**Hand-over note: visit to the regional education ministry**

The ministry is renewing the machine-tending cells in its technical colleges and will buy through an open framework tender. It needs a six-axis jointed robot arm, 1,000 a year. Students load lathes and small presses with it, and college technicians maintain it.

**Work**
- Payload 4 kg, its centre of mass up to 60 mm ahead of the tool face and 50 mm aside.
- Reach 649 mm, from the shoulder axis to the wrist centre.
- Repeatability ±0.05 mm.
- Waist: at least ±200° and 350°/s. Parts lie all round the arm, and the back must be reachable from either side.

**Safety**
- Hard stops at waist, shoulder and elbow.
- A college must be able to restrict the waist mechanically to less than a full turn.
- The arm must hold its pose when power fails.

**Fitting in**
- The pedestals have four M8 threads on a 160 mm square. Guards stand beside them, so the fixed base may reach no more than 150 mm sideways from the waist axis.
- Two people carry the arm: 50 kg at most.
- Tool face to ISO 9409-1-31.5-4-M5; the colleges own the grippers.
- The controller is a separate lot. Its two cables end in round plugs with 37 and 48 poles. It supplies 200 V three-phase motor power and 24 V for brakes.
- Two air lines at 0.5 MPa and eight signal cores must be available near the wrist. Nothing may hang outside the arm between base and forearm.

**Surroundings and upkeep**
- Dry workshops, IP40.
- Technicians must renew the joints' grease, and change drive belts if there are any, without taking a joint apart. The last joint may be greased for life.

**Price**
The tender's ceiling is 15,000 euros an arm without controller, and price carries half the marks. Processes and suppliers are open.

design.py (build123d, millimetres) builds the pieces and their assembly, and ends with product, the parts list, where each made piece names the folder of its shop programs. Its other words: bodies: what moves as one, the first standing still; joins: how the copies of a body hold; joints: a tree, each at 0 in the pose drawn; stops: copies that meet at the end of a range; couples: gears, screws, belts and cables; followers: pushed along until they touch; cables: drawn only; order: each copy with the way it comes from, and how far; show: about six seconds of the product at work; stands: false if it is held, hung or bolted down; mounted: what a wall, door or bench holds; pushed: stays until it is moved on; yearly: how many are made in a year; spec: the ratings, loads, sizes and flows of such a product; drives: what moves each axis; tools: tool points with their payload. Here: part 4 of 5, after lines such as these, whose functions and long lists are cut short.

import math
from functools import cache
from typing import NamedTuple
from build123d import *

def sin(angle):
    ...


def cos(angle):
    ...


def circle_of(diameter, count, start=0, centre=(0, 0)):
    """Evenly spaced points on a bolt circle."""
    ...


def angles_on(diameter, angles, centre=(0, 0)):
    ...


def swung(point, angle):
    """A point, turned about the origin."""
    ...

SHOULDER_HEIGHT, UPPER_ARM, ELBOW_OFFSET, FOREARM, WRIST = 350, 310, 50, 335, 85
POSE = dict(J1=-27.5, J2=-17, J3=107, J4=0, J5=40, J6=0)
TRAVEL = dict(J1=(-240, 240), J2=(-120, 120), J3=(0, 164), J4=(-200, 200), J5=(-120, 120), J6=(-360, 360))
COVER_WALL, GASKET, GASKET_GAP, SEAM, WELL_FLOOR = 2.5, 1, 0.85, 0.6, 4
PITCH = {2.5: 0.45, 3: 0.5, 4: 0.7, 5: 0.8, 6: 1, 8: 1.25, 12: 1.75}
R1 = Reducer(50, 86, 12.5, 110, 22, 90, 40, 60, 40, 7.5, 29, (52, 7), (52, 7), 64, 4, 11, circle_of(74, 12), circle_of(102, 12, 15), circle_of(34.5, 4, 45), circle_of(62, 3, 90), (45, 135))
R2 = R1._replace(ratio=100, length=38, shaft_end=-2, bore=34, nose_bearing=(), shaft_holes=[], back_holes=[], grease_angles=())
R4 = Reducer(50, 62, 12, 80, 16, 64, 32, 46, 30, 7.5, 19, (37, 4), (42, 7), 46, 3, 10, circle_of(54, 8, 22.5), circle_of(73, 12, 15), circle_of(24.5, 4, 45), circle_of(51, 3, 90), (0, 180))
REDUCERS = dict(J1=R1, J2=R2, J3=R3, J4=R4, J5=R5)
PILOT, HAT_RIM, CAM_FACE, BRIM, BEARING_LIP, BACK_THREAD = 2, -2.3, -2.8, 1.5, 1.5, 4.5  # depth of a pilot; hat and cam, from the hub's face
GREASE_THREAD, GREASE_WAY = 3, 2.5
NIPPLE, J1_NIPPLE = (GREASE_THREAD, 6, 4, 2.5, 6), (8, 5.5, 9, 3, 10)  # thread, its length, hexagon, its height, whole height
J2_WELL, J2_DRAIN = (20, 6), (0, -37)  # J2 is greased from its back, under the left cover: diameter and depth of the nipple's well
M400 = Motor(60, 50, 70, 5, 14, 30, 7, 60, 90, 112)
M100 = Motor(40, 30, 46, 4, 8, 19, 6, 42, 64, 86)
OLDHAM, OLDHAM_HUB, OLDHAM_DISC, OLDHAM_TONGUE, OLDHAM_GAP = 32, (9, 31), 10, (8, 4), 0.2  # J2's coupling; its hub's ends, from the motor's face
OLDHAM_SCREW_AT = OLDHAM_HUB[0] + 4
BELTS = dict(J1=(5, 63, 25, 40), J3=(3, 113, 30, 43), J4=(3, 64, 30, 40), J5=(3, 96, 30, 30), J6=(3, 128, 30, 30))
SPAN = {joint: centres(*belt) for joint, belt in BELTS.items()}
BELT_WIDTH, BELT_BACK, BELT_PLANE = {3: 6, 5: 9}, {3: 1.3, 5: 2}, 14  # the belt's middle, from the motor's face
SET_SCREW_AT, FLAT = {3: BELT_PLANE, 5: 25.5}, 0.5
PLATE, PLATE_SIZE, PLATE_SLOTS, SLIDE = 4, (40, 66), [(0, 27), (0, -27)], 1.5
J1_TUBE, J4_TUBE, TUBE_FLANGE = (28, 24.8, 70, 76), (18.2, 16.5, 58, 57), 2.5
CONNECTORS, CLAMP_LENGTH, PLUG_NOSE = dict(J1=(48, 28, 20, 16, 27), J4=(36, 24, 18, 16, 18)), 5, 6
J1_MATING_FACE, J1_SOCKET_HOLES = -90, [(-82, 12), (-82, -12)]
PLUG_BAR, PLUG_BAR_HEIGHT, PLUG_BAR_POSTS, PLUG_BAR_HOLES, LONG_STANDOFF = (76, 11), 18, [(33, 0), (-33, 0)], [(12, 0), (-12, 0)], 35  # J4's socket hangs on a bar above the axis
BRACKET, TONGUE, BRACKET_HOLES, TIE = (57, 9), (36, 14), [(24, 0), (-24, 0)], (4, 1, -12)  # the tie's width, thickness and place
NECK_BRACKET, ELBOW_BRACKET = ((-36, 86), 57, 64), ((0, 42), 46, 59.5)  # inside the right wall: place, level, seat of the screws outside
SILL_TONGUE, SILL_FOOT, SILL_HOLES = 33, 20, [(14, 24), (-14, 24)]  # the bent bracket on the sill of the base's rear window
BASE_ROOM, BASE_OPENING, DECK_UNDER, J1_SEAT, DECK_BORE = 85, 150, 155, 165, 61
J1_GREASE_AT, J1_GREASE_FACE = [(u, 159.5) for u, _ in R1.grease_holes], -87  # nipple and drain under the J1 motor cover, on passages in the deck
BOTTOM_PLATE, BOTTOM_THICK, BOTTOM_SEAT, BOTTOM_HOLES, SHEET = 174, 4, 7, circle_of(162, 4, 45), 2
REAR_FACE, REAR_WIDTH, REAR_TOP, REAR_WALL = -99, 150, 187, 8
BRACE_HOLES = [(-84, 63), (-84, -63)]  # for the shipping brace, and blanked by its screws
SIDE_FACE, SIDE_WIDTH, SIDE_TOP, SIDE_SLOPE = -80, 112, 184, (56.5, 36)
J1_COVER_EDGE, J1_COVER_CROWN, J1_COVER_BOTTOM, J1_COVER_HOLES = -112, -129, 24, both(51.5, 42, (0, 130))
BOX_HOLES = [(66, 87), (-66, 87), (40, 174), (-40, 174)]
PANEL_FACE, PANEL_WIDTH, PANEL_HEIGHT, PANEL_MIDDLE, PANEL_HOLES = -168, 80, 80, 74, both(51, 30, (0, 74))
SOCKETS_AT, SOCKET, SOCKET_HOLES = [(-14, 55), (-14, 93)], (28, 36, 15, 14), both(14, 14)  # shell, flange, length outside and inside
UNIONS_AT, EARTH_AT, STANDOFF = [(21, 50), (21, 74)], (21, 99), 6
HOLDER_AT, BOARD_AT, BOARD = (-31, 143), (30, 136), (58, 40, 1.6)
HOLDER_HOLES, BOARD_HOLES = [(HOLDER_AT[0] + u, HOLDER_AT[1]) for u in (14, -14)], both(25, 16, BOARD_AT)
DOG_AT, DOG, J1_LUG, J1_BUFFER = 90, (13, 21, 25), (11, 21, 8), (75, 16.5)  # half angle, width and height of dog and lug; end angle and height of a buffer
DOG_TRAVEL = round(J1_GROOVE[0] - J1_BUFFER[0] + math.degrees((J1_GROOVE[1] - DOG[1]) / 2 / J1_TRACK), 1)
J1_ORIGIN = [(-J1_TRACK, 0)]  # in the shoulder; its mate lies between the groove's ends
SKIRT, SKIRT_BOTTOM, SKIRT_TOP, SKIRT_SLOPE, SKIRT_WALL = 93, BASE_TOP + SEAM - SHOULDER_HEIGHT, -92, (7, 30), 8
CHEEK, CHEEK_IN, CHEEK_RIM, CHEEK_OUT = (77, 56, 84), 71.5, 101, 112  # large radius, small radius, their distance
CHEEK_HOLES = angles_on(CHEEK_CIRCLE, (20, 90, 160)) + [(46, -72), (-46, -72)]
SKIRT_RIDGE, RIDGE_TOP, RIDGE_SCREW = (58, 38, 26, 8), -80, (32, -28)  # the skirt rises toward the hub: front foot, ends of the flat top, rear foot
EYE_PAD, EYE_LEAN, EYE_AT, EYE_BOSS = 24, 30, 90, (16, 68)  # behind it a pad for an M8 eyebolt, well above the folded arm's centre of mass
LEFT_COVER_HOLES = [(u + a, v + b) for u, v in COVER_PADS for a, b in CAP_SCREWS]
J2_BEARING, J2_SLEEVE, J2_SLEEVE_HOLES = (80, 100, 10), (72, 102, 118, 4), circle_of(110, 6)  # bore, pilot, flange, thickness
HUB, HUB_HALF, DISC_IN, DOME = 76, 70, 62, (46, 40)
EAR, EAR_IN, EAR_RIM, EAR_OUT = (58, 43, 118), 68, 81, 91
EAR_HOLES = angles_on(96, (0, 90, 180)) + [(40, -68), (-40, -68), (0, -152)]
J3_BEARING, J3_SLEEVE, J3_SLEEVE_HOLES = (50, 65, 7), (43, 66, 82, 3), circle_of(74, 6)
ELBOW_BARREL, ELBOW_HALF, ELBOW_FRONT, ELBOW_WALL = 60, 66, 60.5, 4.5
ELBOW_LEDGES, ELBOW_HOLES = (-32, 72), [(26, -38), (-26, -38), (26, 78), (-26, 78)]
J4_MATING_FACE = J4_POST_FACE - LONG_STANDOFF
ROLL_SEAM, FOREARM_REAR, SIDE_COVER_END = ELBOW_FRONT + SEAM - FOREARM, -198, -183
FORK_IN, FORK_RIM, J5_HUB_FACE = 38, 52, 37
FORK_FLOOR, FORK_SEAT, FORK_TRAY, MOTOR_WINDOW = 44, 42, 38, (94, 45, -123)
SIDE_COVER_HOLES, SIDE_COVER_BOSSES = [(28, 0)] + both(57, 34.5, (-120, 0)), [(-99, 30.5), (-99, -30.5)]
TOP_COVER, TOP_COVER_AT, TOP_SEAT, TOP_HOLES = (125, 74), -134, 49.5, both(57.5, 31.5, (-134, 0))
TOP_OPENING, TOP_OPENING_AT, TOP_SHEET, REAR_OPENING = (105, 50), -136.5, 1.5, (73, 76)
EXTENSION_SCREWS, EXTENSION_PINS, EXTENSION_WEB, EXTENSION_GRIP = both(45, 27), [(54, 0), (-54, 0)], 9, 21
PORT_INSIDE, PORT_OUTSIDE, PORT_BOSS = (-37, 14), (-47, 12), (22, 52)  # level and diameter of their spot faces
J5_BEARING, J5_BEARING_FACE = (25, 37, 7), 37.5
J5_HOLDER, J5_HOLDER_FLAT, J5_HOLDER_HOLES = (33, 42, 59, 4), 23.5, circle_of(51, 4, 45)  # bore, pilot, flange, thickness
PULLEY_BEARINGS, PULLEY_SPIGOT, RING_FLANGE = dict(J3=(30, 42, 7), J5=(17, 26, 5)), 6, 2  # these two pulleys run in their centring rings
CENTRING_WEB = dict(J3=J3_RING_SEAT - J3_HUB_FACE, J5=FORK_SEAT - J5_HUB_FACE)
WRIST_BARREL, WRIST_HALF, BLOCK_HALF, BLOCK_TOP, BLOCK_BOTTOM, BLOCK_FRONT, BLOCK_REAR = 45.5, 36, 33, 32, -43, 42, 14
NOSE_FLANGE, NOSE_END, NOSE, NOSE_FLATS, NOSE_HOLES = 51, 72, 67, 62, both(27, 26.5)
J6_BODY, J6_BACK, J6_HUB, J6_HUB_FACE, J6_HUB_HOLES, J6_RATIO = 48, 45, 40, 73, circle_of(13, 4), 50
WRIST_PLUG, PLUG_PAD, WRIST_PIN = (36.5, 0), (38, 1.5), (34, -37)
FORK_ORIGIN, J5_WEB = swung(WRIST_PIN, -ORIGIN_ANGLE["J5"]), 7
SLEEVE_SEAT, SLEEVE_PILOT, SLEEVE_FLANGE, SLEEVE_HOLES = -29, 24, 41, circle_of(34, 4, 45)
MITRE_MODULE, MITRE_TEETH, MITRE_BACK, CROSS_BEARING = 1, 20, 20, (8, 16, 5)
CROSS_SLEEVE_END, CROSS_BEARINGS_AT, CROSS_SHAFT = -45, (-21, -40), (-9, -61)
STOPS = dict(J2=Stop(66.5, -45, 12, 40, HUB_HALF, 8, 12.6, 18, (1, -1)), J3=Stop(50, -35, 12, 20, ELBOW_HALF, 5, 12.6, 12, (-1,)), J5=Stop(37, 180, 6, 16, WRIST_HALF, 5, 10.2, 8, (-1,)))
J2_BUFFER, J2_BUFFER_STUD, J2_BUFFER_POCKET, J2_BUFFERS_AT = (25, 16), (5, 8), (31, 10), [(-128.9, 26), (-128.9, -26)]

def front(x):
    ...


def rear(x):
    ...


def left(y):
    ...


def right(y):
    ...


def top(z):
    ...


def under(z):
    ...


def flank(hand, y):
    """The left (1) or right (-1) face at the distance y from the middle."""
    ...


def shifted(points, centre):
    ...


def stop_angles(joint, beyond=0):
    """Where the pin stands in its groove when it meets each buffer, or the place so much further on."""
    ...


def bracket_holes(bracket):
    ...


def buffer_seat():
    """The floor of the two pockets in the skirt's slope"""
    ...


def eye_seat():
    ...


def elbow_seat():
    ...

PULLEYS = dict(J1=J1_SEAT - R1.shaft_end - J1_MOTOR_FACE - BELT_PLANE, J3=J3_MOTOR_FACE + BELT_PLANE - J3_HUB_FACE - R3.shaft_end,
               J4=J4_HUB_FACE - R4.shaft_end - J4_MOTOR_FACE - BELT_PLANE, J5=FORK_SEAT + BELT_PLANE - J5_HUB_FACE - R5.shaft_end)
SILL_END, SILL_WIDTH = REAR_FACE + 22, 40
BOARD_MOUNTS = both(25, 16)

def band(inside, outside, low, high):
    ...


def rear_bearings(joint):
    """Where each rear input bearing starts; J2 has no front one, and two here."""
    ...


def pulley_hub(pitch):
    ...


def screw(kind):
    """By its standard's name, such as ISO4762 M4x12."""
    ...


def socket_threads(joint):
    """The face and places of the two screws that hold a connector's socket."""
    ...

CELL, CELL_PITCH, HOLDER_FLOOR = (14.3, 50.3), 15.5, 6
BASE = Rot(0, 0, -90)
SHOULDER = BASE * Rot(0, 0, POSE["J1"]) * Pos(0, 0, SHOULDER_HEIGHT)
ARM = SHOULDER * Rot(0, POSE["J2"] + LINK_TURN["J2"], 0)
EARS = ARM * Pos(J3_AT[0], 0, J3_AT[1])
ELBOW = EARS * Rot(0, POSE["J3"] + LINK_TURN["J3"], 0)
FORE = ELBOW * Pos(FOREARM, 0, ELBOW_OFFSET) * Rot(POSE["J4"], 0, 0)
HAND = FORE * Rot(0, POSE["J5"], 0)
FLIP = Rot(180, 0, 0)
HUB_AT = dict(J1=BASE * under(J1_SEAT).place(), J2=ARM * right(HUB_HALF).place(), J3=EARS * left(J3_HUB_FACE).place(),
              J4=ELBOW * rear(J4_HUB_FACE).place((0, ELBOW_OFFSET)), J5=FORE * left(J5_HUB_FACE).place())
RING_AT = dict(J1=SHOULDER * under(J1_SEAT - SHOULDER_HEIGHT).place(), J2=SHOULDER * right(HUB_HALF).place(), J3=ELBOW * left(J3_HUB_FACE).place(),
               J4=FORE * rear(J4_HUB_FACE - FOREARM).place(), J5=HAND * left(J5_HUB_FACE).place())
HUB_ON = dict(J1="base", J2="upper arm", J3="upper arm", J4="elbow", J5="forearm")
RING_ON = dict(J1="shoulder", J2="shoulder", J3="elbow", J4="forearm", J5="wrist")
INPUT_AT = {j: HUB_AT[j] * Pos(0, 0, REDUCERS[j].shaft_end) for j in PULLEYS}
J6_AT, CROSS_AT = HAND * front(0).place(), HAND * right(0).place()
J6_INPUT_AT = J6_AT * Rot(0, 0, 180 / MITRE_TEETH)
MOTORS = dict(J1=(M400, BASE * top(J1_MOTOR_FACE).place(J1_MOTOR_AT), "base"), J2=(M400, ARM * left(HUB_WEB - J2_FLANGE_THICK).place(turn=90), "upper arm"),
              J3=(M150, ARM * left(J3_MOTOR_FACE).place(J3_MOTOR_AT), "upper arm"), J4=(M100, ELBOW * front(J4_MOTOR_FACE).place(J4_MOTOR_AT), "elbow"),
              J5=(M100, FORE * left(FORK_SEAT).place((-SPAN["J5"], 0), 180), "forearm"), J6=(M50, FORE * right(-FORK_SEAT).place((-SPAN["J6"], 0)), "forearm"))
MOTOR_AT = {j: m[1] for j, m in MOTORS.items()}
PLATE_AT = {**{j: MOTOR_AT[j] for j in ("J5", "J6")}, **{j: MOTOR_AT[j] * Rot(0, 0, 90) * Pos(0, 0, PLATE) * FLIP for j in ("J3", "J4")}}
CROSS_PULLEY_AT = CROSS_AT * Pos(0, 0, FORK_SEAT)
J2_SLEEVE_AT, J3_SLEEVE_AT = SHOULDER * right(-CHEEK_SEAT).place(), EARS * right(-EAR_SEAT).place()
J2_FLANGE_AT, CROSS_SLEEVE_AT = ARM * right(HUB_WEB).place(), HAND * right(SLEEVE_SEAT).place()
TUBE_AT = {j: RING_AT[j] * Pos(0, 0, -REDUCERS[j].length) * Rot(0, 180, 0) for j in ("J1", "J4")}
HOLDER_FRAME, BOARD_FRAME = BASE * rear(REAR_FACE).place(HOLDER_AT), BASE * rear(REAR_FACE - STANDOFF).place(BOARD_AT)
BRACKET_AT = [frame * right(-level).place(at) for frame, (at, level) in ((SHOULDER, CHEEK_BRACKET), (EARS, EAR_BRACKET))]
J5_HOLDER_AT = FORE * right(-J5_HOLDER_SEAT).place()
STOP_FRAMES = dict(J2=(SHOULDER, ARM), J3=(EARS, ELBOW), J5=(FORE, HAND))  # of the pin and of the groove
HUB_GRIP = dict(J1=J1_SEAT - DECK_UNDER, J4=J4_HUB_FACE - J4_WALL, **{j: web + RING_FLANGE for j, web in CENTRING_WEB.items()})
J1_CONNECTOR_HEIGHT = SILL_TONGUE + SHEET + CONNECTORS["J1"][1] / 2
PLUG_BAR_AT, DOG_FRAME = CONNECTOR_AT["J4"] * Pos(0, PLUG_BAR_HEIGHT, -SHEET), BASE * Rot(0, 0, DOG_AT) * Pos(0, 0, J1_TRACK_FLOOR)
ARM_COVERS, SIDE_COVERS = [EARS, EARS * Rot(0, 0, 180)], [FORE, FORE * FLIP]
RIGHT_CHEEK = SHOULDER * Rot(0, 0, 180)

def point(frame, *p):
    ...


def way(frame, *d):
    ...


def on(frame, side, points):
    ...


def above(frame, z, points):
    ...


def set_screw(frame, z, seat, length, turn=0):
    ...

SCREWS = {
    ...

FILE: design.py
    **{f"{j} plate": ("ISO4762 M4x10", MOTORS[j][2], on(PLATE_AT[j], under(-0.8) if j == "J3" else top(PLATE + 0.8), PLATE_SLOTS)) for j in sorted(PLATE_AT)},
    "J1 set": ("ISO4026 M3x6", "J1 rotor", set_screw(MOTOR_AT["J1"], SET_SCREW_AT[5], M400.shaft / 2, 6, 180)),
    **{f"{j} set": ("ISO4026 M3x5", f"{j} rotor", set_screw(MOTOR_AT[j], SET_SCREW_AT[3], M100.shaft / 2, 5, 180)) for j in sorted(PLATE_AT)},
    "J2 set": ("ISO4026 M4x8", "J2 rotor", set_screw(MOTOR_AT["J2"], OLDHAM_SCREW_AT, M400.shaft / 2, 8, 180)),
    "cross pulley": ("ISO4026 M3x5", "cross shaft", set_screw(CROSS_PULLEY_AT, SET_SCREW_AT[3], 4 - FLAT, 5)),
    "cross gear": ("ISO4026 M3x4", "cross shaft", set_screw(CROSS_AT, MITRE_BACK - 4, 4 - FLAT, 4)),
    "J6 gear": ("ISO4026 M3x4", "J6 input", set_screw(J6_INPUT_AT, MITRE_BACK - 4, 4 - FLAT, 4)),
    "J1 tube": ("ISO7380 M3x6", "shoulder", above(TUBE_AT["J1"], TUBE_FLANGE, R1.back_holes)),
    "J4 tube": ("ISO7380 M3x6", "forearm", above(TUBE_AT["J4"], TUBE_FLANGE, R4.back_holes)),
    "J2 sleeve": ("ISO4762 M4x12", "shoulder", above(J2_SLEEVE_AT, J2_SLEEVE[3], J2_SLEEVE_HOLES)),
    "J3 sleeve": ("ISO4762 M3x8", "upper arm", above(J3_SLEEVE_AT, J3_SLEEVE[3], J3_SLEEVE_HOLES)),
    "cross sleeve": ("ISO4762 M3x10", "wrist", above(CROSS_SLEEVE_AT, 4, SLEEVE_HOLES)),
    "J5 holder": ("ISO7380 M3x10", "forearm", above(J5_HOLDER_AT, J5_HOLDER[3], J5_HOLDER_HOLES)),
    "extension": ("ISO4762 M5x30", "forearm", on(FORE, rear(FOREARM_REAR - EXTENSION_GRIP), EXTENSION_SCREWS)),
    "nose": ("ISO4762 M4x16", "wrist", on(HAND, front(NOSE_FLANGE), NOSE_HOLES)),
    "grease plug": ("ISO7380 M5x6", "wrist", on(HAND, top(BLOCK_TOP + PLUG_PAD[1] + 0.5), [WRIST_PLUG])),
    "wrist drain": ("ISO4026 M6x6", "wrist", on(HAND, under(-WRIST_BARREL), [(0, 0)])),
    "eye plugs": ("ISO4026 M8x10", "shoulder", on(SHOULDER, eye_seat().above(-0.5), [(0, EYE_AT), (0, -EYE_AT)])),
    "ridge": ("ISO7380 M4x6", "shoulder", on(SHOULDER, top(RIDGE_TOP), [RIDGE_SCREW])),
    "left cheek": ("ISO4762 M4x10", "shoulder", on(SHOULDER, left(CHEEK_RIM + 3), LEFT_COVER_HOLES)),
    "right cheek": ("ISO4762 M5x12", "shoulder", on(RIGHT_CHEEK, left(CHEEK_RIM + 3), CHEEK_HOLES)),
    **{f"{hand} ear": ("ISO4762 M4x12", "upper arm", on(frame, left(EAR_RIM + GASKET_GAP + WELL_FLOOR), EAR_HOLES)) for hand, frame in zip(("left", "right"), ARM_COVERS)},
    **{f"{hand} fork": ("ISO4762 M4x10", "forearm", on(frame, left(FORK_RIM + GASKET_GAP + WELL_FLOOR), SIDE_COVER_HOLES)) for hand, frame in zip(("left", "right"), SIDE_COVERS)},
    **{f"{link} bracket": ("ISO7380 M3x6", link, above(frame, SHEET, BRACKET_HOLES)) for link, frame in zip(("shoulder", "upper arm"), BRACKET_AT)},
    "neck bracket": ("ISO4762 M3x10", "upper arm", on(ARM, right(-NECK_BRACKET[2]), bracket_holes(NECK_BRACKET))),
    "elbow bracket": ("ISO4762 M3x16", "elbow", on(ELBOW, right(-ELBOW_BRACKET[2]), bracket_holes(ELBOW_BRACKET))),
    "sill bracket": ("ISO7380 M3x8", "base", on(BASE, rear(REAR_FACE - SHEET), SILL_HOLES)),
    "J1 connector": ("ISO7380 M3x6", "base", on(BASE, under(SILL_TONGUE), J1_SOCKET_HOLES)),
    "J4 connector": ("ISO7380 M3x6", "elbow", on(PLUG_BAR_AT, under(0), PLUG_BAR_HOLES)),
    "connector bar": ("ISO4762 M4x8", "elbow", on(PLUG_BAR_AT, under(0), PLUG_BAR_POSTS)),
    "top cover": ("ISO4762 M4x8", "forearm", on(FORE, top(TOP_SEAT + TOP_SHEET), TOP_HOLES)),
    "elbow cover": ("ISO4762 M3x8", "elbow", on(ELBOW, elbow_seat().above(3), ELBOW_HOLES)),
    "J1 cover": ("ISO4762 M4x8", "base", on(BASE, right(SIDE_FACE - 3), J1_COVER_HOLES)),
    "box": ("ISO4762 M4x10", "base", on(BASE, rear(REAR_FACE - 3), BOX_HOLES)),
    "panel": ("ISO4762 M4x8", "base", on(BASE, rear(REAR_FACE - SHEET), PANEL_HOLES)),
    "sockets": ("ISO7380 M3x6", "base", [p for at in SOCKETS_AT for p in on(BASE, rear(PANEL_FACE), shifted(SOCKET_HOLES, at))]),
    "earth": ("ISO4762 M4x8", "base", on(BASE, rear(PANEL_FACE), [EARTH_AT])),
    "holder": ("ISO7380 M3x8", "base", on(BASE, rear(REAR_FACE - 2), HOLDER_HOLES)),
    "board": ("ISO7380 M3x6", "base", above(BOARD_FRAME, BOARD[2], BOARD_MOUNTS)),
    "bottom": ("ISO7380 M4x10", "base", on(BASE, under(BOTTOM_SEAT - BOTTOM_THICK), BOTTOM_HOLES)),
    "brace": ("ISO4762 M6x8", "base", on(BASE, top(REAR_TOP), BRACE_HOLES)),
}


def fastener_name(kind):
    standard, size = kind.split()
    return {"ISO4762": "Cap screw", "ISO7380": "Button screw", "ISO4026": "Set screw", "ISO7089": "Washer"}[standard] + " " + size


def fasteners(kind):
    """All copies of one standard part."""
    shape = band(4.3, 9, 0, 0.8) if kind == "ISO7089 M4" else screw(kind)
    return [place * shape for k, _, places in SCREWS.values() if k == kind for place in places]


def screws(group):
    """The names of a group's copies."""
    kind, _, places = SCREWS[group]
    before = sum(len(SCREWS[g][2]) for g in list(SCREWS)[:list(SCREWS).index(group)] if SCREWS[g][0] == kind)
    return [f"{fastener_name(kind)}-{before + k + 1}" for k in range(len(places))]


# Places of the other pieces
CROSS_BEARING_AT = [CROSS_AT * Pos(0, 0, -y) for y in CROSS_BEARINGS_AT]
J2_BEARING_AT, J3_BEARING_AT = ARM * left(-HUB_HALF).place(), EARS * left(-ELBOW_HALF).place()
J5_BEARING_AT = FORE * right(-J5_BEARING_FACE).place()
CENTRING_AT = {j: HUB_AT[j] * Pos(0, 0, web) for j, web in CENTRING_WEB.items()}
J1_NIPPLE_AT = BASE * right(J1_GREASE_FACE).place(J1_GREASE_AT[0])
NIPPLES_AT = {"J2": RING_AT["J2"] * under(J2_WELL[1] - R2.length).place(), **{j: above(HUB_AT[j], HUB_GRIP[j], REDUCERS[j].grease_holes)[0] for j in ("J3", "J4", "J5")}}
BUFFERS_AT = on(HAND, right(-STOPS["J5"].floor), angles_on(2 * STOPS["J5"].radius, stop_angles("J5", STOPS["J5"].buffer)))
J1_BUFFERS_AT = [DOG_FRAME, DOG_FRAME * Pos(0, 0, J1_BUFFER[1]) * FLIP]
PLUGS_AT = on(SHOULDER, top(SKIRT_BOTTOM + 18), J1_ORIGIN) + on(FORE, left(FORK_FLOOR), [FORK_ORIGIN])
HAND_FLOOR, PANEL_OUT, PANEL_IN = top(PORT_INSIDE[0]), rear(PANEL_FACE), front(PANEL_FACE + SHEET)
UNION, HAND_FITTING, HAND_SOCKET = (10, 14, 14, 12, 4), (5, 3.5, 8, 14, 2.5), (8, PORT_INSIDE[0] - PORT_OUTSIDE[0], 11, 10, 5)  # thread and its length, hexagon, height, passage
CELLS_AT = on(HOLDER_FRAME, front(-CELL[1] / 2), [(k * CELL_PITCH, HOLDER_FLOOR + CELL[0] / 2) for k in (-1, 0, 1)])


def gasket_place(frame, rim):
    return frame * left(rim + (GASKET + GASKET_GAP) / 2).plane.location


def bearing_places(joint):
    return [RING_AT[joint] * Pos(0, 0, z) for z in rear_bearings(joint)]


def pin_places(joint):
    stop = STOPS[joint]
    return [STOP_FRAMES[joint][0] * flank(hand, stop.seat).place(stop.at) for hand in stop.hands]


def block_places(joint):
    stop, (low, high) = STOPS[joint], stop_angles(joint)
    return [STOP_FRAMES[joint][1] * flank(hand, stop.floor + stop.reach / 2).plane.location * turn for hand in stop.hands for turn in (Rot(0, 0, low) * FLIP, Rot(0, 0, high))]


# The pieces
WHITE, WHITE_PLASTIC, CAST, ALUMINIUM, SHEET_STEEL = "#ecebe9 paint", "#ecebe9 plastic", "aluminium A356", "aluminium 6061-T6", "steel DC01"


def made(material, finish, *names):
    return {name: {"folder": name.lower().replace(" ", "_"), "material": material, "finish": finish} for name in names}


def bought(name, grams, finish="steel", material="steel", threads=()):
    return {"bought": name, "grams": grams, "finish": finish, "material": material, **({"threads": list(threads)} if threads else {})}


def tapped(side, points, size, depth, male=False, pitch=None):
    return [{"male": male, "d": size, "pitch": pitch or PITCH[size], "from": list(side.at(*p)), "to": list(side.above(-depth).at(*p))} for p in points]


def reducer_pieces(joint, size, grams):
    u, name = REDUCERS[joint], f"strain wave reducer, {'hollow ' * bool(REDUCERS[joint].back_holes)}hat unit size {size}, {REDUCERS[joint].ratio}:1, with crossed-roller bearing"
    ports = tapped(under(J2_WELL[1] - u.length), [(0, 0)], GREASE_THREAD, 4) + tapped(under(-u.length), [J2_DRAIN], GREASE_THREAD, 5) if joint == "J2" else []
    threads = {"rigid spline": tapped(top(0), u.hub_holes, u.screw, u.thread), "flexspline": tapped(under(-u.length), u.back_holes, 3, BACK_THREAD) + ports, "wave generator": tapped(top(u.shaft_end), u.shaft_holes, 3, 10)}
    return {f"{joint} {part}": bought(name, g, *(("black rubber", "rubber NBR") if part == "lip seal" else ("steel", "steel")), threads.get(part, ())) for part, g in zip(REDUCER_PARTS, grams)}


def connector_pieces(joint, poles, grams):
    name = f"keyed, latching hybrid connector with cable clamp, {poles} crimp contacts to 250 V 10 A and 2 air ports"
    return {f"{joint} harness socket": bought(name, grams[0], "grey plastic", "PBT-GF30", tapped(*socket_threads(joint), 3, 4.8)), f"{joint} harness plug": bought(name, grams[1], "grey plastic", "PBT-GF30")}

def motor_pieces(watts, torque, grams):
    name = f"short-body AC servo motor 200 V {watts} W, {torque} Nm, 6000 rpm, with shaft seal, 24 V brake and absolute encoder"
    looks = [("black paint", "steel"), ("steel", "steel"), ("black paint", "steel"), ("black plastic", "PBT-GF30")]
    return {f"{part} {watts} W": bought(name, g, *look) for part, g, look in zip(MOTOR_PARTS, grams, looks)}


def bearing_pieces(name, number, grams):
    return {f"{name} {ring} ring": bought(f"sealed ball bearing {number}", g) for ring, g in zip(("inner", "outer"), grams)}


REDUCER_PARTS, MOTOR_PARTS = ("rigid spline", "output bearing", "lip seal", "flexspline", "wave generator", "input bearing", "nose bearing"), ("Stator", "Rotor", "Brake", "Encoder")
J6_REDUCER = f"strain wave reducer, cup unit size 11, {J6_RATIO}:1, with crossed-roller bearing and input shaft"
SOCKET_THREADS = tapped(top(0), SOCKET_HOLES, 3, 4)
PIECES = {
    **made("cast iron", WHITE, "Base"),
    # The aluminium is used as cast. The reducers' screws go two diameters or more into it, and are tightened to the torque of class 8.8.
    **made(CAST, WHITE, "Shoulder", "Upper arm", "Elbow", "Forearm extension", "Forearm", "Wrist housing"),
    **made("ABS", WHITE_PLASTIC, "J1 motor cover", "Left shoulder cover", "Right shoulder cover", "Upper arm cover", "Elbow cover", "Forearm cover"),
    **made("ABS", "#1c2630 plastic", "Connector box"),
    **made("rubber NBR", "black rubber", "Upper arm gasket", "Forearm gasket"),
    **made("aluminium 5052-H32", WHITE, "Top cover"),
    **made(SHEET_STEEL, "zinc steel", "Connector panel", "Harness bracket", "Tapped bracket", "Sill bracket", "Connector bar"),
    **made("mild steel S235", "zinc steel", "Bottom plate", "Motor plate", "J1 motor plate", "J1 dog"),
    **made("rubber", "#c9a23c rubber", "J1 buffer"),  # polyurethane
    **made("PA6", "white plastic", "J2 crush block", "J3 crush block"),
    **made("TPE", WHITE_PLASTIC, "Screw cap"),
    **made(ALUMINIUM, WHITE, "Wrist nose"),
    **made(ALUMINIUM, "aluminium", "J3 pulley", "J4 pulley", "J5 pulley", "J3 centring ring", "J5 centring ring", "J4 cable tube"),
    **made("steel C45", "blackened steel", "J1 pulley", "J2 sleeve", "J3 sleeve", "Cross shaft sleeve", "J5 bearing holder", "J2 motor flange", "Cross shaft"),
    **made("steel C45", "#a89c88 nickel", "Tool flange"),
    **made("acetal (POM)", "white plastic", "J1 cable tube"),
    **made("FR4", "green plastic", "Encoder board"),
    # The reducers come greased, and are greased anew through a nipple with the drain screw out. Teeth and rollers are left off, and each input bearing is one ring
    **reducer_pieces("J1", 25, (700, 620, 2, 350, 380, 52, 52)), **reducer_pieces("J2", 25, (670, 620, 2, 340, 260, 52)), **reducer_pieces("J3", 20, (430, 360, 2, 210, 280, 44)),
    **reducer_pieces("J4", 17, (320, 265, 1, 155, 190, 12, 42)), **reducer_pieces("J5", 14, (180, 180, 1, 85, 95, 9)),
    "J6 rigid spline": bought(J6_REDUCER, 290, "#a89c88 steel"), "J6 flexspline": bought(J6_REDUCER, 90, threads=tapped(top(J6_HUB_FACE), J6_HUB_HOLES, 3, 7.5)), "J6 wave generator": bought(J6_REDUCER, 45),
    **motor_pieces(400, 1.3, (900, 400, 460, 40)), **motor_pieces(150, 0.48, (470, 165, 215, 25)), **motor_pieces(100, 0.32, (370, 130, 215, 25)), **motor_pieces(50, 0.16, (220, 80, 215, 25)),
    "J1 motor pulley": bought("timing pulley HTD 5M, 25 teeth, bore 14 with keyway", 50, "aluminium", "aluminium", tapped(rear(-pulley_hub(5) / 2), [(0, SET_SCREW_AT[5])], 3, (pulley_hub(5) - M400.shaft) / 2)),
    "Motor pulley": bought("timing pulley HTD 3M, 30 teeth, bore 8 with keyway", 17, "aluminium", "aluminium", tapped(rear(-pulley_hub(3) / 2), [(0, SET_SCREW_AT[3])], 3, (pulley_hub(3) - M100.shaft) / 2)),
    "Cross pulley": bought("timing pulley HTD 3M, 30 teeth, bore 8, without flanges", 13, "aluminium", "aluminium", tapped(front(pulley_hub(3) / 2), [(0, SET_SCREW_AT[3])], 3, (pulley_hub(3) - M100.shaft) / 2)),
    "Coupling hub": bought("Oldham coupling hub 32, bore 14 with keyway", 42, "aluminium", "aluminium", tapped(rear(-OLDHAM / 2), [(0, OLDHAM_SCREW_AT)], 4, (OLDHAM - M400.shaft) / 2)),
    "Coupling disc": bought("Oldham coupling disc 32, 4.5 Nm", 9, "black plastic", "acetal (POM)"),
    **{f"{j} belt": bought(f"timing belt HTD {pitch * teeth}-{pitch}M, {BELT_WIDTH[pitch]} wide", round(pitch * teeth * BELT_WIDTH[pitch] * pitch / 1400), "black rubber", "rubber") for j, (pitch, teeth, _, _) in BELTS.items()},
    "Mitre gear": bought("hardened mitre gear, module 1, 20 teeth, bore 8", 16, threads=tapped(front(8), [(0, MITRE_BACK - 4)], 3, 4)),
    **bearing_pieces("J2 support", "6816, 80 x 100 x 10", (50, 100)), **bearing_pieces("J3 support", "6810, 50 x 65 x 7", (17, 35)), **bearing_pieces("J5 support", "6805, 25 x 37 x 7", (7, 15)),
    **bearing_pieces("J3 pulley", "6806 C3, 30 x 42 x 7", (8, 16)), **bearing_pieces("J5 pulley", "6803 C3, 17 x 26 x 5", (3, 5)),  # the wider clearance, for warm aluminium journals
    "Cross shaft inner ring": {"bought": "BEARING 688"}, "Cross shaft outer ring": {"bought": "BEARING 688"},
    "E-clip": {"bought": "DIN6799 6"}, "O-ring": {"bought": "ORING 57x1.5"}, "Dowel": {"bought": "ISO2338 5x12"},
    "Sleeve O-ring": {"bought": "ORING 21.5x1.5"}, "Motor O-ring": {"bought": "ORING 50x1.5"}, "Flange dowel": {"bought": "ISO2338 5x10"},
    "Shaft seal": bought("radial shaft seal 8 x 14 x 4, NBR", 1, "black rubber", "rubber NBR"), "Gear shim": bought("shim ring DIN 988 8 x 14 x 0.3", 0.25),
    "Grease nipple": bought("grease nipple M3 with ball valve", 0.6, "nickel", "brass", tapped(top(0), [(0, 0)], *NIPPLE[:2], True)),
    "J1 grease nipple": bought("grease nipple DIN 71412 A M8", 4.5, "zinc steel", "steel", tapped(top(0), [(0, 0)], *J1_NIPPLE[:2], True)),
    "J2 stop pin": bought("hardened dowel pin ISO 8735 12 x 40", 33), "J3 stop pin": bought("hardened dowel pin ISO 8735 12 x 20", 15),
    "J2 buffer": bought("polyurethane buffer 25 x 16 with M5 stud, 95 Shore A", 12, "black rubber", "rubber", tapped(top(0), [(0, 0)], *J2_BUFFER_STUD, True)),
    **connector_pieces("J1", 74, (45, 35)), **connector_pieces("J4", 34, (24, 18)), "Tube bush": bought("push-on end bush for 18 mm tube", 1.3, "black plastic", "PA6"),
    "Long standoff": bought("hexagon standoff M4 x 35, male and female", 11, "nickel", "brass", tapped(top(0), [(0, 0)], 4, 6, True) + tapped(top(LONG_STANDOFF), [(0, 0)], 4, 8)),
    "Buffer": bought("rubber buffer 10 x 5, NBR 90 Shore A", 0.5, "black rubber", "rubber NBR"), "Origin plug": bought("rubber pull plug for a 6 mm hole", 0.2, "black rubber", "rubber NBR"),
    "Union nut": {"bought": "ISO4035 M10x1"}, "Earth nut": {"bought": "ISO4032 M4"},
    "Backup cell": {"bought": "CELL AA"},  # a 3.6 V lithium cell of this size
    "Power socket CN1": bought("keyed round panel socket, 37 poles, 250 V 13 A", 60, "black paint", "aluminium", SOCKET_THREADS),
    "Signal socket CN2": bought("keyed round panel socket, 48 poles, 50 V 3 A", 55, "black paint", "aluminium", SOCKET_THREADS),
    "Air union": bought("push-in bulkhead union M10x1 for air tube, 10 bar", 16, "nickel", "brass", tapped(top(0), [(0, 0)], *UNION[:2], True, 1)),
    "Hand air fitting": bought("push-in fitting M5 for 4 mm air tube, 10 bar", 4, "nickel", "brass", tapped(top(0), [(0, 0)], *HAND_FITTING[:2], True)),
    "Hand socket": bought("keyed push-pull signal socket with an M8 body, 8 poles, 30 V 1.5 A", 7, "nickel", "brass", tapped(top(0), [(0, 0)], *HAND_SOCKET[:2], True)),
    "Standoff": bought("hexagon standoff M3 x 6, male and female", 1.3, "nickel", "brass", tapped(top(0), [(0, 0)], 3, 6, True) + tapped(top(STANDOFF), [(0, 0)], 3, STANDOFF - 0.5)),
    "Long cable tie": bought("cable tie 150 x 4", 0.6, "black plastic", "PA6"), "Short cable tie": bought("cable tie 120 x 4", 0.5, "black plastic", "PA6"),
    "Forearm cable tie": bought("cable tie 100 x 4", 0.4, "black plastic", "PA6"),
    "Battery holder": bought("battery holder for three AA lithium cells 3.6 V, each on a core of its own, with lead and plug", 14, "black plastic", "PP"),
    # Screws are class 12.9. Those of the drives go in with thread locker, which also seals the holes into the wrist's gear room.
    # The reducers' hub faces, the two centring rings, the J5 reducer's brim and the J6 reducer's ring are bedded on anaerobic flange sealant, kept off the grease holes.
    # The gear room is filled with grease to above the gears.
    **{fastener_name(kind): {"bought": kind, "finish": "#6c6f73 steel"} for kind, _, _ in SCREWS.values()},
}


def copies(name, count):
    return [f"{name}-{k + 1}" for k in range(count)]


def motor(joint):
    """Stator, rotor, brake and encoder."""
    watts, number = {"J1": (400, 1), "J2": (400, 2), "J3": (150, 1), "J4": (100, 1), "J5": (100, 2), "J6": (50, 1)}[joint]
    return [f"{part} {watts} W-{number}" for part in MOTOR_PARTS]


def input_bearings(joint):
    return copies(f"{joint} input bearing", len(bearing_places(joint)))


def nose_bearing(joint):
    return [f"{joint} nose bearing-1"] * bool(REDUCERS[joint].nose_bearing)


def connector(joint):
    return [f"{joint} harness {half}-1" for half in ("socket", "plug")]


def reducer(joint):
    if joint not in REDUCERS:
        return [f"{joint} {part}-1" for part in ("rigid spline", "flexspline", "wave generator")]
    return [f"{joint} {part}-1" for part in REDUCER_PARTS[:-2]] + input_bearings(joint) + nose_bearing(joint)


def bearing(name, number=1):
    return [f"{name} {ring} ring-{number}" for ring in ("inner", "outer")]


DRIVER = {"J1": "J1 motor pulley-1", **{j: f"Motor pulley-{k + 1}" for k, j in enumerate(sorted(PLATE_AT))}}
DRIVEN = {**{j: f"{j} pulley-1" for j in PULLEYS}, "J6": "Cross pulley-1"}
NIPPLE_OF = {"J1": "J1 grease nipple-1", **dict(zip(NIPPLES_AT, copies("Grease nipple", len(NIPPLES_AT))))}
BUFFERS_OF = dict(J1=copies("J1 buffer", 2), J2=copies("J2 crush block", 4), J3=copies("J3 crush block", 2), J5=copies("Buffer", 2))
PLATE_OF = {"J1": "J1 motor plate-1", **{j: f"Motor plate-{k + 1}" for k, j in enumerate(sorted(PLATE_AT))}}
BODIES = {
    "base": ["Base-1"],
    "dog": ["J1 dog-1", *BUFFERS_OF["J1"]],
    "shoulder": ["Shoulder-1", "Left shoulder cover-1", "Right shoulder cover-1", *copies("Screw cap", 2), "J1 cable tube-1", "J2 sleeve-1", "J2 support inner ring-1",
                 "Harness bracket-1", "Long cable tie-1", "Origin plug-1", *copies("J2 stop pin", 2), *copies("J2 buffer", 2)],
    "upper arm": ["Upper arm-1", *copies("Upper arm cover", 2), *copies("Upper arm gasket", 2), "J2 motor flange-1", "O-ring-1", "Motor O-ring-1", "J2 support outer ring-1", "J3 centring ring-1", "J3 sleeve-1", "J3 support inner ring-1",
                  "Harness bracket-2", "Short cable tie-1", "Tapped bracket-1", "Long cable tie-2", *BUFFERS_OF["J2"], "J3 stop pin-1", "J3 pulley outer ring-1"],
    "elbow": ["Elbow-1", "Elbow cover-1", "J3 support outer ring-1", "Tapped bracket-2", "Short cable tie-2", *BUFFERS_OF["J3"], *connector("J4"), "Connector bar-1", *copies("Long standoff", 2)],
    "forearm": ["Forearm-1", "Forearm extension-1", *copies("Forearm cover", 2), *copies("Forearm gasket", 2), "Top cover-1", *copies("Dowel", 2), "J4 cable tube-1", "J5 centring ring-1", "J5 support outer ring-1",
                *copies("Hand air fitting", 2), "Hand socket-1", "Forearm cable tie-1", "J5 bearing holder-1", "J5 pulley outer ring-1", "Origin plug-2", "Tube bush-1"],
    "wrist": ["Wrist housing-1", "Wrist nose-1", "O-ring-2", "J6 rigid spline-1", "Cross shaft sleeve-1", "J5 support inner ring-1", *copies("Cross shaft outer ring", 2),
              "Shaft seal-1", "Sleeve O-ring-1", *BUFFERS_OF["J5"]],
    "flange": ["Tool flange-1", "J6 flexspline-1", "Flange dowel-1"],
    "cross shaft": ["Cross shaft-1", "Mitre gear-1", DRIVEN["J6"], "E-clip-1", *copies("Cross shaft inner ring", 2)],
    "J6 input": ["J6 wave generator-1", "Mitre gear-2", "Gear shim-1"],
    **{f"{j} input": [f"{j} wave generator-1", DRIVEN[j]] for j in ("J1", "J3", "J4", "J5")},
    **{f"{j} rotor": [motor(j)[1], DRIVER.get(j, "Coupling hub-1")] for j in MOTORS},
}
BODIES["J2 rotor"] += ["Coupling disc-1", "J2 wave generator-1"]
for j in PULLEY_BEARINGS:
    BODIES[f"{j} input"] += [f"{j} pulley inner ring-1"]
for j in REDUCERS:
    BODIES[HUB_ON[j]] += [f"{j} rigid spline-1", *nose_bearing(j)]
    BODIES[RING_ON[j]] += [f"{j} output bearing-1", f"{j} lip seal-1", f"{j} flexspline-1", *input_bearings(j)]
    BODIES[(RING_ON if j == "J2" else HUB_ON)[j]] += [NIPPLE_OF[j]]
for j, (_, _, link) in MOTORS.items():
    BODIES[link] += [motor(j)[0], *motor(j)[2:]] + ([PLATE_OF[j], f"{j} belt-1"] if j in BELTS else [])
for group, (_, body, _) in SCREWS.items():
    BODIES[body] += screws(group)

# The axes: the link that each moves, its frame and direction, and its drive: rated and peak N m, degrees a second
X, Y, Z = (1, 0, 0), (0, 1, 0), (0, 0, 1)
LINKS = ["base", "shoulder", "upper arm", "elbow", "forearm", "wrist", "flange"]
AXES = dict(J1=(SHOULDER, Z), J2=(ARM, Y), J3=(ELBOW, Y), J4=(FORE, X), J5=(HAND, Y), J6=(HAND, X))
# Rated: motor x ratio x 0.73 at J2, x 0.7 behind J3's belt, x 0.55 at the 50:1 units. Each is within its reducer's limit for average torque
# (9 N m at J5), and each peak within its repeated peak.
RATINGS = dict(J1=(57, 125, 420), J2=(95, 200, 336), J3=(48, 90, 250), J4=(11.5, 34, 540), J5=(8.8, 18, 623), J6=(4.4, 8, 720))
RATIOS = {**{j: u.ratio * (1 if j == "J2" else -1) for j, u in REDUCERS.items()}, "J6": -J6_RATIO}


def hinge(name, link, moves, frame, axis, **more):
    return {"name": name, "type": "hinge", "on": link, "moves": moves, "at": point(frame, 0, 0, 0), "axis": way(frame, *axis), **more}


# The ranges are the controller's limits; it also keeps the folded forearm off the base. The stops of J1, J2, J3 and J5 lie just beyond them.
JOINTS = [hinge(j, *LINKS[k:k + 2], *AXES[j], range=[end - POSE[j] for end in TRAVEL[j]]) for k, j in enumerate(AXES)]
JOINTS += [hinge(f"{j} input", LINKS[k], f"{j} input", *AXES[j]) for k, j in enumerate(AXES) if j != "J2"]
JOINTS += [hinge(f"{j} rotor", MOTORS[j][2], f"{j} rotor", MOTOR_AT[j], Z) for j in MOTORS] + [hinge("cross shaft", "wrist", "cross shaft", HAND, Y)]
JOINTS += [hinge("J1 dog", "base", "dog", DOG_FRAME, Z, range=[-DOG_TRAVEL, DOG_TRAVEL])]
COUPLES = [{"follows": f"{j} {'rotor' if j == 'J2' else 'input'}", "drive": j, "ratio": RATIOS[j], "between": [f"{j} wave generator-1", f"{j} flexspline-1"], "unit": True} for j in AXES]
COUPLES += [{"follows": "cross shaft", "drive": "J6 input", "ratio": 1, "between": copies("Mitre gear", 2)}]
# The J6 belt runs from the forearm to the wrist, so its motor also turns when J5 bends; here it follows the cross shaft alone
COUPLES += [{"follows": f"{j} rotor", "drive": "cross shaft" if j == "J6" else f"{j} input", "between": [DRIVER[j], DRIVEN[j]], "belt": f"{j} belt-1",
             "ratio": large / small * (-1 if j == "J6" else 1)} for j, (_, _, small, large) in BELTS.items()]
JOINS = [[name, "Forearm-1", "press"] for name in copies("Dowel", 2)] + [[name, "Left shoulder cover-1", "press"] for name in copies("Screw cap", 2)]
JOINS += [[name, "Shoulder-1", "press"] for name in copies("J2 stop pin", 2)] + [["J3 stop pin-1", "Upper arm-1", "press"], ["Tube bush-1", "J4 cable tube-1", "press"]]
JOINS += [[f"{j} support inner ring-1", sleeve, "press"] for j, sleeve in (("J2", "J2 sleeve-1"), ("J3", "J3 sleeve-1"))]
# Each bearing is pressed on one ring only, so it comes out with its sleeve, holder, pulley or shaft when the screws are undone.
JOINS += [["J5 support outer ring-1", "J5 bearing holder-1", "press"]] + [[f"{j} pulley inner ring-1", DRIVEN[j], "press"] for j in PULLEY_BEARINGS]
JOINS += [[ring, "Cross shaft-1", "press"] for ring in copies("Cross shaft inner ring", 2)]
JOINS += [["Shaft seal-1", "Cross shaft sleeve-1", "press"], ["Flange dowel-1", "Tool flange-1", "press"], ["Origin plug-1", "Shoulder-1", "press"], ["Origin plug-2", "Forearm-1", "press"]]
JOINS += [[name, link, "glue"] for j, link in zip(BUFFERS_OF, ("J1 dog-1", "Upper arm-1", "Elbow-1", "Wrist housing-1")) for name in BUFFERS_OF[j]]
JOINS += [[name, "Battery holder-1", "snap"] for name in copies("Backup cell", 3)] + [["E-clip-1", "Cross shaft-1", "snap"]]
TIES = {"Long cable tie-1": "Harness bracket-1", "Long cable tie-2": "Tapped bracket-1", "Short cable tie-1": "Harness bracket-2", "Short cable tie-2": "Tapped bracket-2", "Forearm cable tie-1": "Forearm-1"}
JOINS += [[name, holder, "tie"] for name, holder in TIES.items()]


# The order of assembly
def put(names, frame=None, *moves):
    """From its place, a piece leaves by these moves in that frame."""
    step, ways = {"put": [names] if isinstance(names, str) else names}, [way(frame, *m) for m in moves]
    return {**step, "path": ways} if len(ways) > 1 else {**step, "from": list(Vector(ways[0]).normalized()), "travel": round(Vector(ways[0]).length, 1)} if ways else step


def fasten(*groups):
    return [put(screws(g), SCREWS[g][2][0], (0, 0, max(15, float(SCREWS[g][0].partition("x")[2] or 0) + 1))) for g in groups]


def bench(name, *steps):
    return {"group": name, "steps": [s for step in steps for s in (step if isinstance(step, list) else [step])]}


def motor_set(j):
    """A motor on its plate, with its pulley."""
    return bench(f"{j} motor", put(motor(j)), put(PLATE_OF[j], MOTOR_AT[j], (0, 0, 35)), fasten(f"{j} motor"), put(DRIVER[j], MOTOR_AT[j], (0, 0, 35)), fasten(f"{j} set"))


def pulley_on(j):
    return [put(DRIVEN[j], INPUT_AT[j], (0, 0, 70 if j != "J1" else 170)), *fasten(f"{j} pulley")]


def motor_in(j, *moves):
    return [motor_set(j), put(f"@{j} motor", MOTOR_AT[j], *moves)]


def belt_on(j):
    """The belt hangs on the motor's pulley and is slid onto the other; the motor is pulled back with a spring gauge and its plate screwed tight"""
    return [{"put": [f"{j} belt-1"], "in_place": "threaded"}, *fasten(f"{j} washer", f"{j} plate")]


def grease_ports(j):
    return [*fasten(f"{j} drain"), put(NIPPLE_OF[j], NIPPLES_AT.get(j, J1_NIPPLE_AT), (0, 0, 15))]


def hub_on(j):
    return [*fasten(f"{j} hub"), *grease_ports(j)]


def ring_and_pulley_on(j):
    """The bearing goes into the centring ring from inside, and the pulley is pressed into it from outside."""
    return [bench(f"{j} ring", put(f"{j} centring ring-1"), put(bearing(f"{j} pulley"), INPUT_AT[j], (0, 0, -15)), put(DRIVEN[j], INPUT_AT[j], (0, 0, 20))),
            put(f"@{j} ring", INPUT_AT[j], (0, 0, 40)), *hub_on(j), *fasten(f"{j} pulley")]


def tie(*names):
    return {"put": list(names), "in_place": "tied"}


def tube_in(j):
    return bench(f"{j} reducer", put(reducer(j)), put(f"{j} cable tube-1", TUBE_AT[j], (0, 0, 80)), fasten(f"{j} tube"))


def support(j, place):
    return [bench(f"{j} support", put(f"{j} sleeve-1"), put(bearing(f"{j} support"), place, (0, 0, -15))), put(f"@{j} support", place, (0, 0, 50)), *fasten(f"{j} sleeve")]


def covers(name, frames, groups):
    return [s for k, frame in enumerate(frames, 1) for s in (put(f"{name} gasket-{k}", frame, (0, 30, 0)), put(f"{name} cover-{k}", frame, (0, 30, 0)), *fasten(groups[k - 1]))]


# A link goes into its fork midway between the arms, and is then drawn over to the reducer's face.
# The leads are fed from the wrist down to the base by their crimped contacts. Only when the J4 and J1 belts hang do the contacts go into their connectors, and the leads are tied.
# To change either belt, its connector is unplugged and unscrewed, and the belt is passed over the socket.
# The tool flange lies face down on the anvil while its dowel is pressed in. Its own screws draw it onto the hub, so the J6 bearing takes no pressing force.
CROSS_SHAFT_STEPS = bench(
    "cross shaft", put("Cross shaft-1"), put(bearing("Cross shaft", 1), CROSS_AT, (0, 0, 45)),
    bench("cross sleeve", put("Cross shaft sleeve-1"), put("Shaft seal-1", CROSS_AT, (0, 0, -15)), put("Sleeve O-ring-1", CROSS_AT, (0, 0, -10))), put("@cross sleeve", CROSS_AT, (0, 0, 45)),
    put(bearing("Cross shaft", 2), CROSS_AT, (0, 0, 25)), put("E-clip-1", CROSS_AT, (-25, 0, 0)), put("Mitre gear-1", CROSS_AT, (0, 0, -15)), fasten("cross gear"))
FOREARM_STEPS = bench(
    "forearm", put("Forearm-1"), put(copies("Dowel", 2), FORE, (-10, 0, 0)), put("Forearm extension-1", FORE, (-10, 0, 0)), fasten("extension"),
    tube_in("J4"), put("@J4 reducer", FORE, (-60, 0, 0)), fasten("J4 ring"), put([*copies("Hand air fitting", 2), "Hand socket-1"], FORE, (0, 0, 110)),
    bench("wrist", put("Wrist housing-1"), put(reducer("J5"), HAND, (0, 30, 0)), fasten("J5 ring", "grease plug", "wrist drain"), put(BUFFERS_OF["J5"], HAND, (0, -10, 0))),
    put("@wrist", FORE, (0, -1, 0), (110, 0, 0)), ring_and_pulley_on("J5"), fasten("J5 stop"),
    CROSS_SHAFT_STEPS, put("@cross shaft", CROSS_AT, (0, 0, 60)), fasten("cross sleeve"),
    bench("J5 support", put("J5 bearing holder-1"), put(bearing("J5 support"), CROSS_AT, (0, 0, -15))), put("@J5 support", CROSS_AT, (0, 0, 30)), fasten("J5 holder"),
    bench("nose", put("Wrist nose-1"), put("O-ring-2", J6_AT, (0, 0, -10))), put("@nose", J6_AT, (0, 0, 10)), fasten("nose"),
    bench("J6 reducer", put(reducer("J6")), put("Gear shim-1", J6_AT, (0, 0, -15)), put("Mitre gear-2", J6_AT, (0, 0, -15)), fasten("J6 gear")),
    put("@J6 reducer", J6_AT, (0, 0, 70)), fasten("J6 ring"),
    bench("tool flange", put("Tool flange-1"), put("Flange dowel-1", J6_AT, (0, 0, -15))), put("@tool flange", J6_AT, (0, 0, 15)), fasten("tool flange"),
    motor_in("J5", (0, 0, 110)), belt_on("J5"),
    put(DRIVEN["J6"], CROSS_AT, (0, 0, 20)), fasten("cross pulley"), motor_in("J6", (0, 0, 100)), belt_on("J6"), put("Origin plug-2", FORE, (0, 15, 0)))
ARM_STEPS = bench(
    "arm", put("Upper arm-1"), put(BUFFERS_OF["J2"][:2], ARM, (0, 15, 0)), put(BUFFERS_OF["J2"][2:], ARM, (0, -15, 0)),
    put("Tapped bracket-1", ARM, (0, 10, 0), (-NECK_BRACKET[0][0], 0, -NECK_BRACKET[0][1]), (0, -50, 0)), fasten("neck bracket"),
    bench("elbow", put("Elbow-1"), put("Tapped bracket-2", ELBOW, (0, 20, 0), (-120, 0, 0)), fasten("elbow bracket"), put(reducer("J3"), ELBOW, (0, 50, 0)), fasten("J3 ring"), put(BUFFERS_OF["J3"], ELBOW, (0, -10, 0))),
    put("@elbow", ELBOW, (0, -1, 0), (0, 0, 140)), ring_and_pulley_on("J3"), support("J3", J3_SLEEVE_AT), put("J3 stop pin-1", EARS, (0, -25, 0)), motor_in("J3", (0, 0, 125)), belt_on("J3"),
    FOREARM_STEPS, put("@forearm", FORE, (70, 0, 0)), hub_on("J4"), pulley_on("J4"), put("Tube bush-1", ELBOW, (-15, 0, 0)), motor_in("J4", (0, 0, -140)), belt_on("J4"),
    put(copies("Long standoff", 2), ELBOW, (-15, 0, 0)), bench("J4 connector", put(connector("J4")), put("Connector bar-1", ELBOW, (-25, 0, 0)), fasten("J4 connector")),
    put("@J4 connector", ELBOW, (-100, 0, 0)), fasten("connector bar"), tie("Forearm cable tie-1"), put("Harness bracket-2", ARM, (0, -20, 0)), fasten("upper arm bracket"))
ORDER = [
    put("Base-1"), *motor_in("J1", (0, SPAN["J1"], 0), (0, 0, -170)),
    bench("dog", put("J1 dog-1"), put(BUFFERS_OF["J1"], BASE, (0, 0, 30))), put("@dog", BASE, (0, 0, 30)),
    bench("shoulder", put("Shoulder-1"), tube_in("J1"), put("@J1 reducer", SHOULDER, (0, 0, -60)), fasten("J1 ring", "eye plugs", "ridge"), put(reducer("J2"), SHOULDER, (0, 50, 0)), fasten("J2 ring"), grease_ports("J2"),
          put(copies("J2 buffer", 2), SHOULDER * buffer_seat().place(), (0, 0, 25)), put("Origin plug-1", SHOULDER, (0, 0, 15))),
    put("@shoulder", BASE, (0, 0, 80)), *hub_on("J1"), *pulley_on("J1"), *belt_on("J1"),
    ARM_STEPS, put("@arm", ARM, (0, -0.75, 0), (0, 0, 170)),
    bench("J2 flange", put("J2 motor flange-1"), put("O-ring-1", J2_FLANGE_AT, (0, 0, -10))), put("@J2 flange", J2_FLANGE_AT, (0, 0, 190)), *fasten("J2 hub"), put("Coupling disc-1", J2_FLANGE_AT, (0, 0, 200)),
    bench("J2 motor", put(motor("J2")), put("Motor O-ring-1", MOTOR_AT["J2"], (0, 0, 35)), put("Coupling hub-1", MOTOR_AT["J2"], (0, 0, 35)), fasten("J2 set")), put("@J2 motor", J2_FLANGE_AT, (0, 0, 200)), *fasten("J2 motor"),
    tie("Short cable tie-2", "Short cable tie-1", "Long cable tie-2"), *support("J2", J2_SLEEVE_AT), put("J2 stop pin-1", SHOULDER, (0, 45, 0)), put("J2 stop pin-2", SHOULDER, (0, -45, 0)),
    bench("panel", put("Connector panel-1"), put(["Power socket CN1-1", "Signal socket CN2-1"], BASE, (90, 0, 0)), fasten("sockets"), put(copies("Air union", 2), BASE, (-20, 0, 0)), put(copies("Union nut", 2), BASE, (20, 0, 0)),
          fasten("earth"), put("Earth nut-1", BASE, (10, 0, 0))),
    bench("J1 connector", put("Sill bracket-1"), put(connector("J1"), BASE, (0, 0, 15)), fasten("J1 connector")), put("@J1 connector", BASE, (-45, 0, 0)), *fasten("sill bracket"),
    put("Harness bracket-1", SHOULDER, (0, -20, 0)), *fasten("shoulder bracket"), tie("Long cable tie-1"),
    put("@panel", BASE, (-20, 0, 0)), *fasten("panel"), put("Battery holder-1", BASE, (-20, 0, 0)), *fasten("holder"), put(copies("Backup cell", 3), BASE, (-20, 0, 0)),
    put(copies("Standoff", 4), BASE, (-10, 0, 0)), put("Encoder board-1", BASE, (-20, 0, 0)), *fasten("board"), put("Connector box-1", BASE, (-90, 0, 0)), *fasten("box", "brace"),
    put("J1 motor cover-1", BASE, (0, -50, 0)), *fasten("J1 cover"), put("Bottom plate-1", BASE, (0, 0, -10)), *fasten("bottom"),
    put("Left shoulder cover-1", SHOULDER, (0, 20, 0)), *fasten("left cheek"), put(copies("Screw cap", 2), SHOULDER, (0, 10, 0)),
    put("Right shoulder cover-1", SHOULDER, (0, -20, 0)), *fasten("right cheek"), *covers("Upper arm", ARM_COVERS, ("left ear", "right ear")), *covers("Forearm", SIDE_COVERS, ("left fork", "right fork")),
    put("Elbow cover-1", ELBOW * elbow_seat().place(), (0, 0, 40)), *fasten("elbow cover"), put("Top cover-1", FORE, (0, 0, 10)), *fasten("top cover"),
]


# The harness. Each function gives the corners of one lead's way; k is its place in the bundle.
LEAD, LANE, BEND, TRUNK = 4, 4.3, 3.3, 5.5  # diameter, pitch side by side, bend radius in diameters, encoder trunk
THROUGH = ["hand", "air 1", "air 2", "J6 power", "J6 encoder", "J5 power", "J5 encoder", "J4 power", "J4 encoder", "J3 power", "J3 encoder", "J2 power", "J2 encoder"]
IN_THE_J1_PLUG = ["J4 power", "hand", "J5 power", "J3 power", "J6 power", "J2 power", "J3 encoder", "J2 encoder", "J5 encoder", "J4 encoder", "J6 encoder", "air 2", "air 1", "earth"]
PLUG_PITCH = 5.5
J1_LANES, J4_LANES = circle_of(18.6, 10) + circle_of(7, 3, 90), [*angles_on(2 * LANE, (240, 180, 120, 0, 60)), (0, 0), *angles_on(2 * LANE, [300])]
J1_COIL, J1_COIL_RISE = 24, 7  # one slack turn in the base: radius, and rise in a quarter turn
J4_COIL, J4_COIL_START, J4_COIL_RISE, J4_EXIT = 30, -193, 3.55, [(-221.5, -35.5, -30), (-221.5, 3, -30), (-232, 0, 0)]  # the slack coil in the forearm's extension, and its way into the tube
J2_LANES = angles_on(58, [35 + 9 * k for k in range(len(THROUGH))])
NECK_LANE, NECK_RUN, ELBOW_LANE = 4.6, (54, 96), SHEET + LEAD / 2 - ELBOW_BRACKET[1]
BOARD_PLUGS = {**{f"J{k + 1}": (9 * (k - 2.5), -7) for k in range(6)}, "trunk": (0, 11), "cells": (-16, 11)}
PLUG_HEIGHT, SOCKET_BACK, EARTH_STUD = 6, PANEL_FACE + SHEET + SOCKET[3], (PANEL_FACE + 8, *EARTH_AT)


def corners(body, frame, *points):
    """A fourth number is the radius of a wide bend."""
    return [(body, Vector(point(frame, *p[:3])), *p[3:]) for p in points]


def beside(middle, offset):
    """The corners of a lead in a round bundle, which starts at this offset from the bundle's middle."""
    points, offset = [Vector(p[:3]) for p in middle], Vector(offset)
    headings, found = [(b - a).normalized() for a, b in zip(points, points[1:])], [tuple(points[0] + offset)]
    for p, (*_, radius), first, second in zip(points[1:], middle[1:], headings, headings[1:]):
        axis = Axis((0, 0, 0), first.cross(second))
        found.append((*(p + offset - first * offset.dot(second) / (1 + first.dot(second))), radius - offset.dot(first.rotate(axis, 90))))
        offset = offset.rotate(axis, first.get_angle(second))
    return [*found, tuple(points[-1] + offset)]


def cable(diameter, finish, route):
    """Straight from corner to corner, bent round each."""
    heading = lambda a, b: (b[1] - a[1]).normalized()
    through = [(*route[0], heading(*route[:2]))]
    for before, (body, corner, *wide), after in zip(route, route[1:], route[2:]):
        first, second = heading(before, (body, corner)), heading((body, corner), after)
        angle, axis = first.get_angle(second), Axis((0, 0, 0), first.cross(second))
        radius, inward, steps = max([BEND * diameter * max(1, 12 / angle), *wide]), first.rotate(axis, 90), math.ceil(angle / 31)
        centre = corner - first * radius * sin(angle / 2) / cos(angle / 2) + inward * radius
        through += [(body, centre - inward.rotate(axis, a) * radius, first.rotate(axis, a)) for a in (angle * k / steps for k in range(steps + 1))]
    through.append((*route[-1], heading(*route[-2:])))
    return {"d": diameter, "finish": finish, "through": [[body, [round(v, 3) for v in p], [round(v, 5) for v in d]] for body, p, d in through]}


def board_plug(name):
    """Where a plug on the board ends, in the base's frame."""
    u, v = BOARD_PLUGS[name]
    return REAR_FACE - STANDOFF - BOARD[2] - PLUG_HEIGHT, BOARD_AT[0] + u, BOARD_AT[1] - v


def from_the_box(name):
    """From its socket, plug or union to the J1 connector; J1's own leads pass over that, through the base's rear window."""
    what, kind = name.partition(" ")[::2]
    column, row = divmod(IN_THE_J1_PLUG.index(name), 2) if what != "J1" else (2, 0)
    lane, level, plug = PLUG_PITCH * (column - 3), J1_CONNECTOR_HEIGHT + 10 * row - 5, J1_MATING_FACE - CONNECTORS["J1"][3]
    if kind == "encoder":
        (x, y, z), out = board_plug(what), 16 + 5 * (what != "J1" and not row)
        start = [(x, y, z), (x - out, y, z), (x - out, lane, 96)]
        return start + ([(x - out, lane, level), (plug, lane, level)] if what != "J1" else [(SILL_END, lane - 14, 96), (-58, -25, 96)])
    pins = {f"J{n + 1} power": (SOCKET_BACK, *at) for n, at in enumerate(circle_of(16, 6, 0, SOCKETS_AT[0]))}
    unions = {f"air {n + 1}": (PANEL_FACE + UNION[1], *at) for n, at in enumerate(UNIONS_AT)}
    start = [{**pins, **unions, "hand": (SOCKET_BACK, *shifted([(-6, -6)], SOCKETS_AT[1])[0]), "earth": EARTH_STUD}[name]]
    _, y, z = start[0]
    return start + ([(SOCKET_BACK + 10, y, z), (plug - 10, lane, level), (plug, lane, level)] if what != "J1" else [(SOCKET_BACK + 10, y, z), (plug - 10, -22, 74), (-58, -25, 74)])


def up_from_the_sill(lane):
    """From the J1 connector once round in the base, and up the axis."""
    r, low, rise = J1_COIL, J1_CONNECTOR_HEIGHT, J1_COIL_RISE
    turn = [(x, y, low + rise * quarter, r - 1) for (x, y), quarter in zip(((0, 0), (-2 * r, 0), (-2 * r, 2 * r), (0, 2 * r), (0, 0)), (4, 3.5, 2.5, 1, 0))]
    return corners("base", BASE, *beside([(0, 0, DECK_UNDER), *turn, (J1_MATING_FACE + CONNECTORS["J1"][2], 0, low)], (*lane, 0))[:0:-1])


def to_the_upper_arm(k):
    """Up the J1 tube, through the skirt, round inside the right cheek and in through the J2 sleeve."""
    (u, v), x, row = J2_LANES[k], 22 - 5 * (k // 2), 5.5 * (k % 2)
    (p, q), z = swung(J1_LANES[k], -POSE["J1"]), -112 - row
    return (up_from_the_sill(J1_LANES[k]) + corners("shoulder", SHOULDER, (p, q, z), (x, -50, z), (x, -99 - row, z), (x, -99 - row, -60))
            + corners("upper arm", ARM, (u, -99 - row, v)))


def neck_lane(k):
    """The leads lie in two rows on the bracket in the neck."""
    (middle, _), level, _ = NECK_BRACKET
    return middle + NECK_LANE * (3 - k // 2), SHEET + 2.6 + 4.8 * (k % 2) - level


def up_the_neck(k):
    """Past the J2 motor's tail and through the tie in the neck."""
    (u, v), (x, y), (low, high) = J2_LANES[k], neck_lane(k), NECK_RUN
    return corners("upper arm", ARM, (u, y, v), (x, y, low), (x, y, high + 5 * (k % 2)))


def to_the_elbow(k):
    """Out through the ear's window, under its cover and in through the J3 sleeve."""
    x = LANE * (4 - k)
    return corners("upper arm", EARS, (x, -43, -150), (x, -43, -SPAN["J3"]), (x, -83, -SPAN["J3"])) + corners("elbow", EARS, (x, -83, 0))

def to_the_j4_plug(k):
    """Up through the tie in the elbow, back under the connector's bar, and into the plug from behind."""
    x, plug, high, (y, z) = LANE * (4 - k), J4_MATING_FACE - CONNECTORS["J4"][3], 59 - LANE * (k % 2), (J4_LANES[k][0], ELBOW_OFFSET + J4_LANES[k][1])
    turn = plug - 14 - 2 * k
    return corners("elbow", ELBOW, (x, ELBOW_LANE, 0), (x, ELBOW_LANE, high), (turn, y - 24, high), (turn, y, z), (plug, y, z))
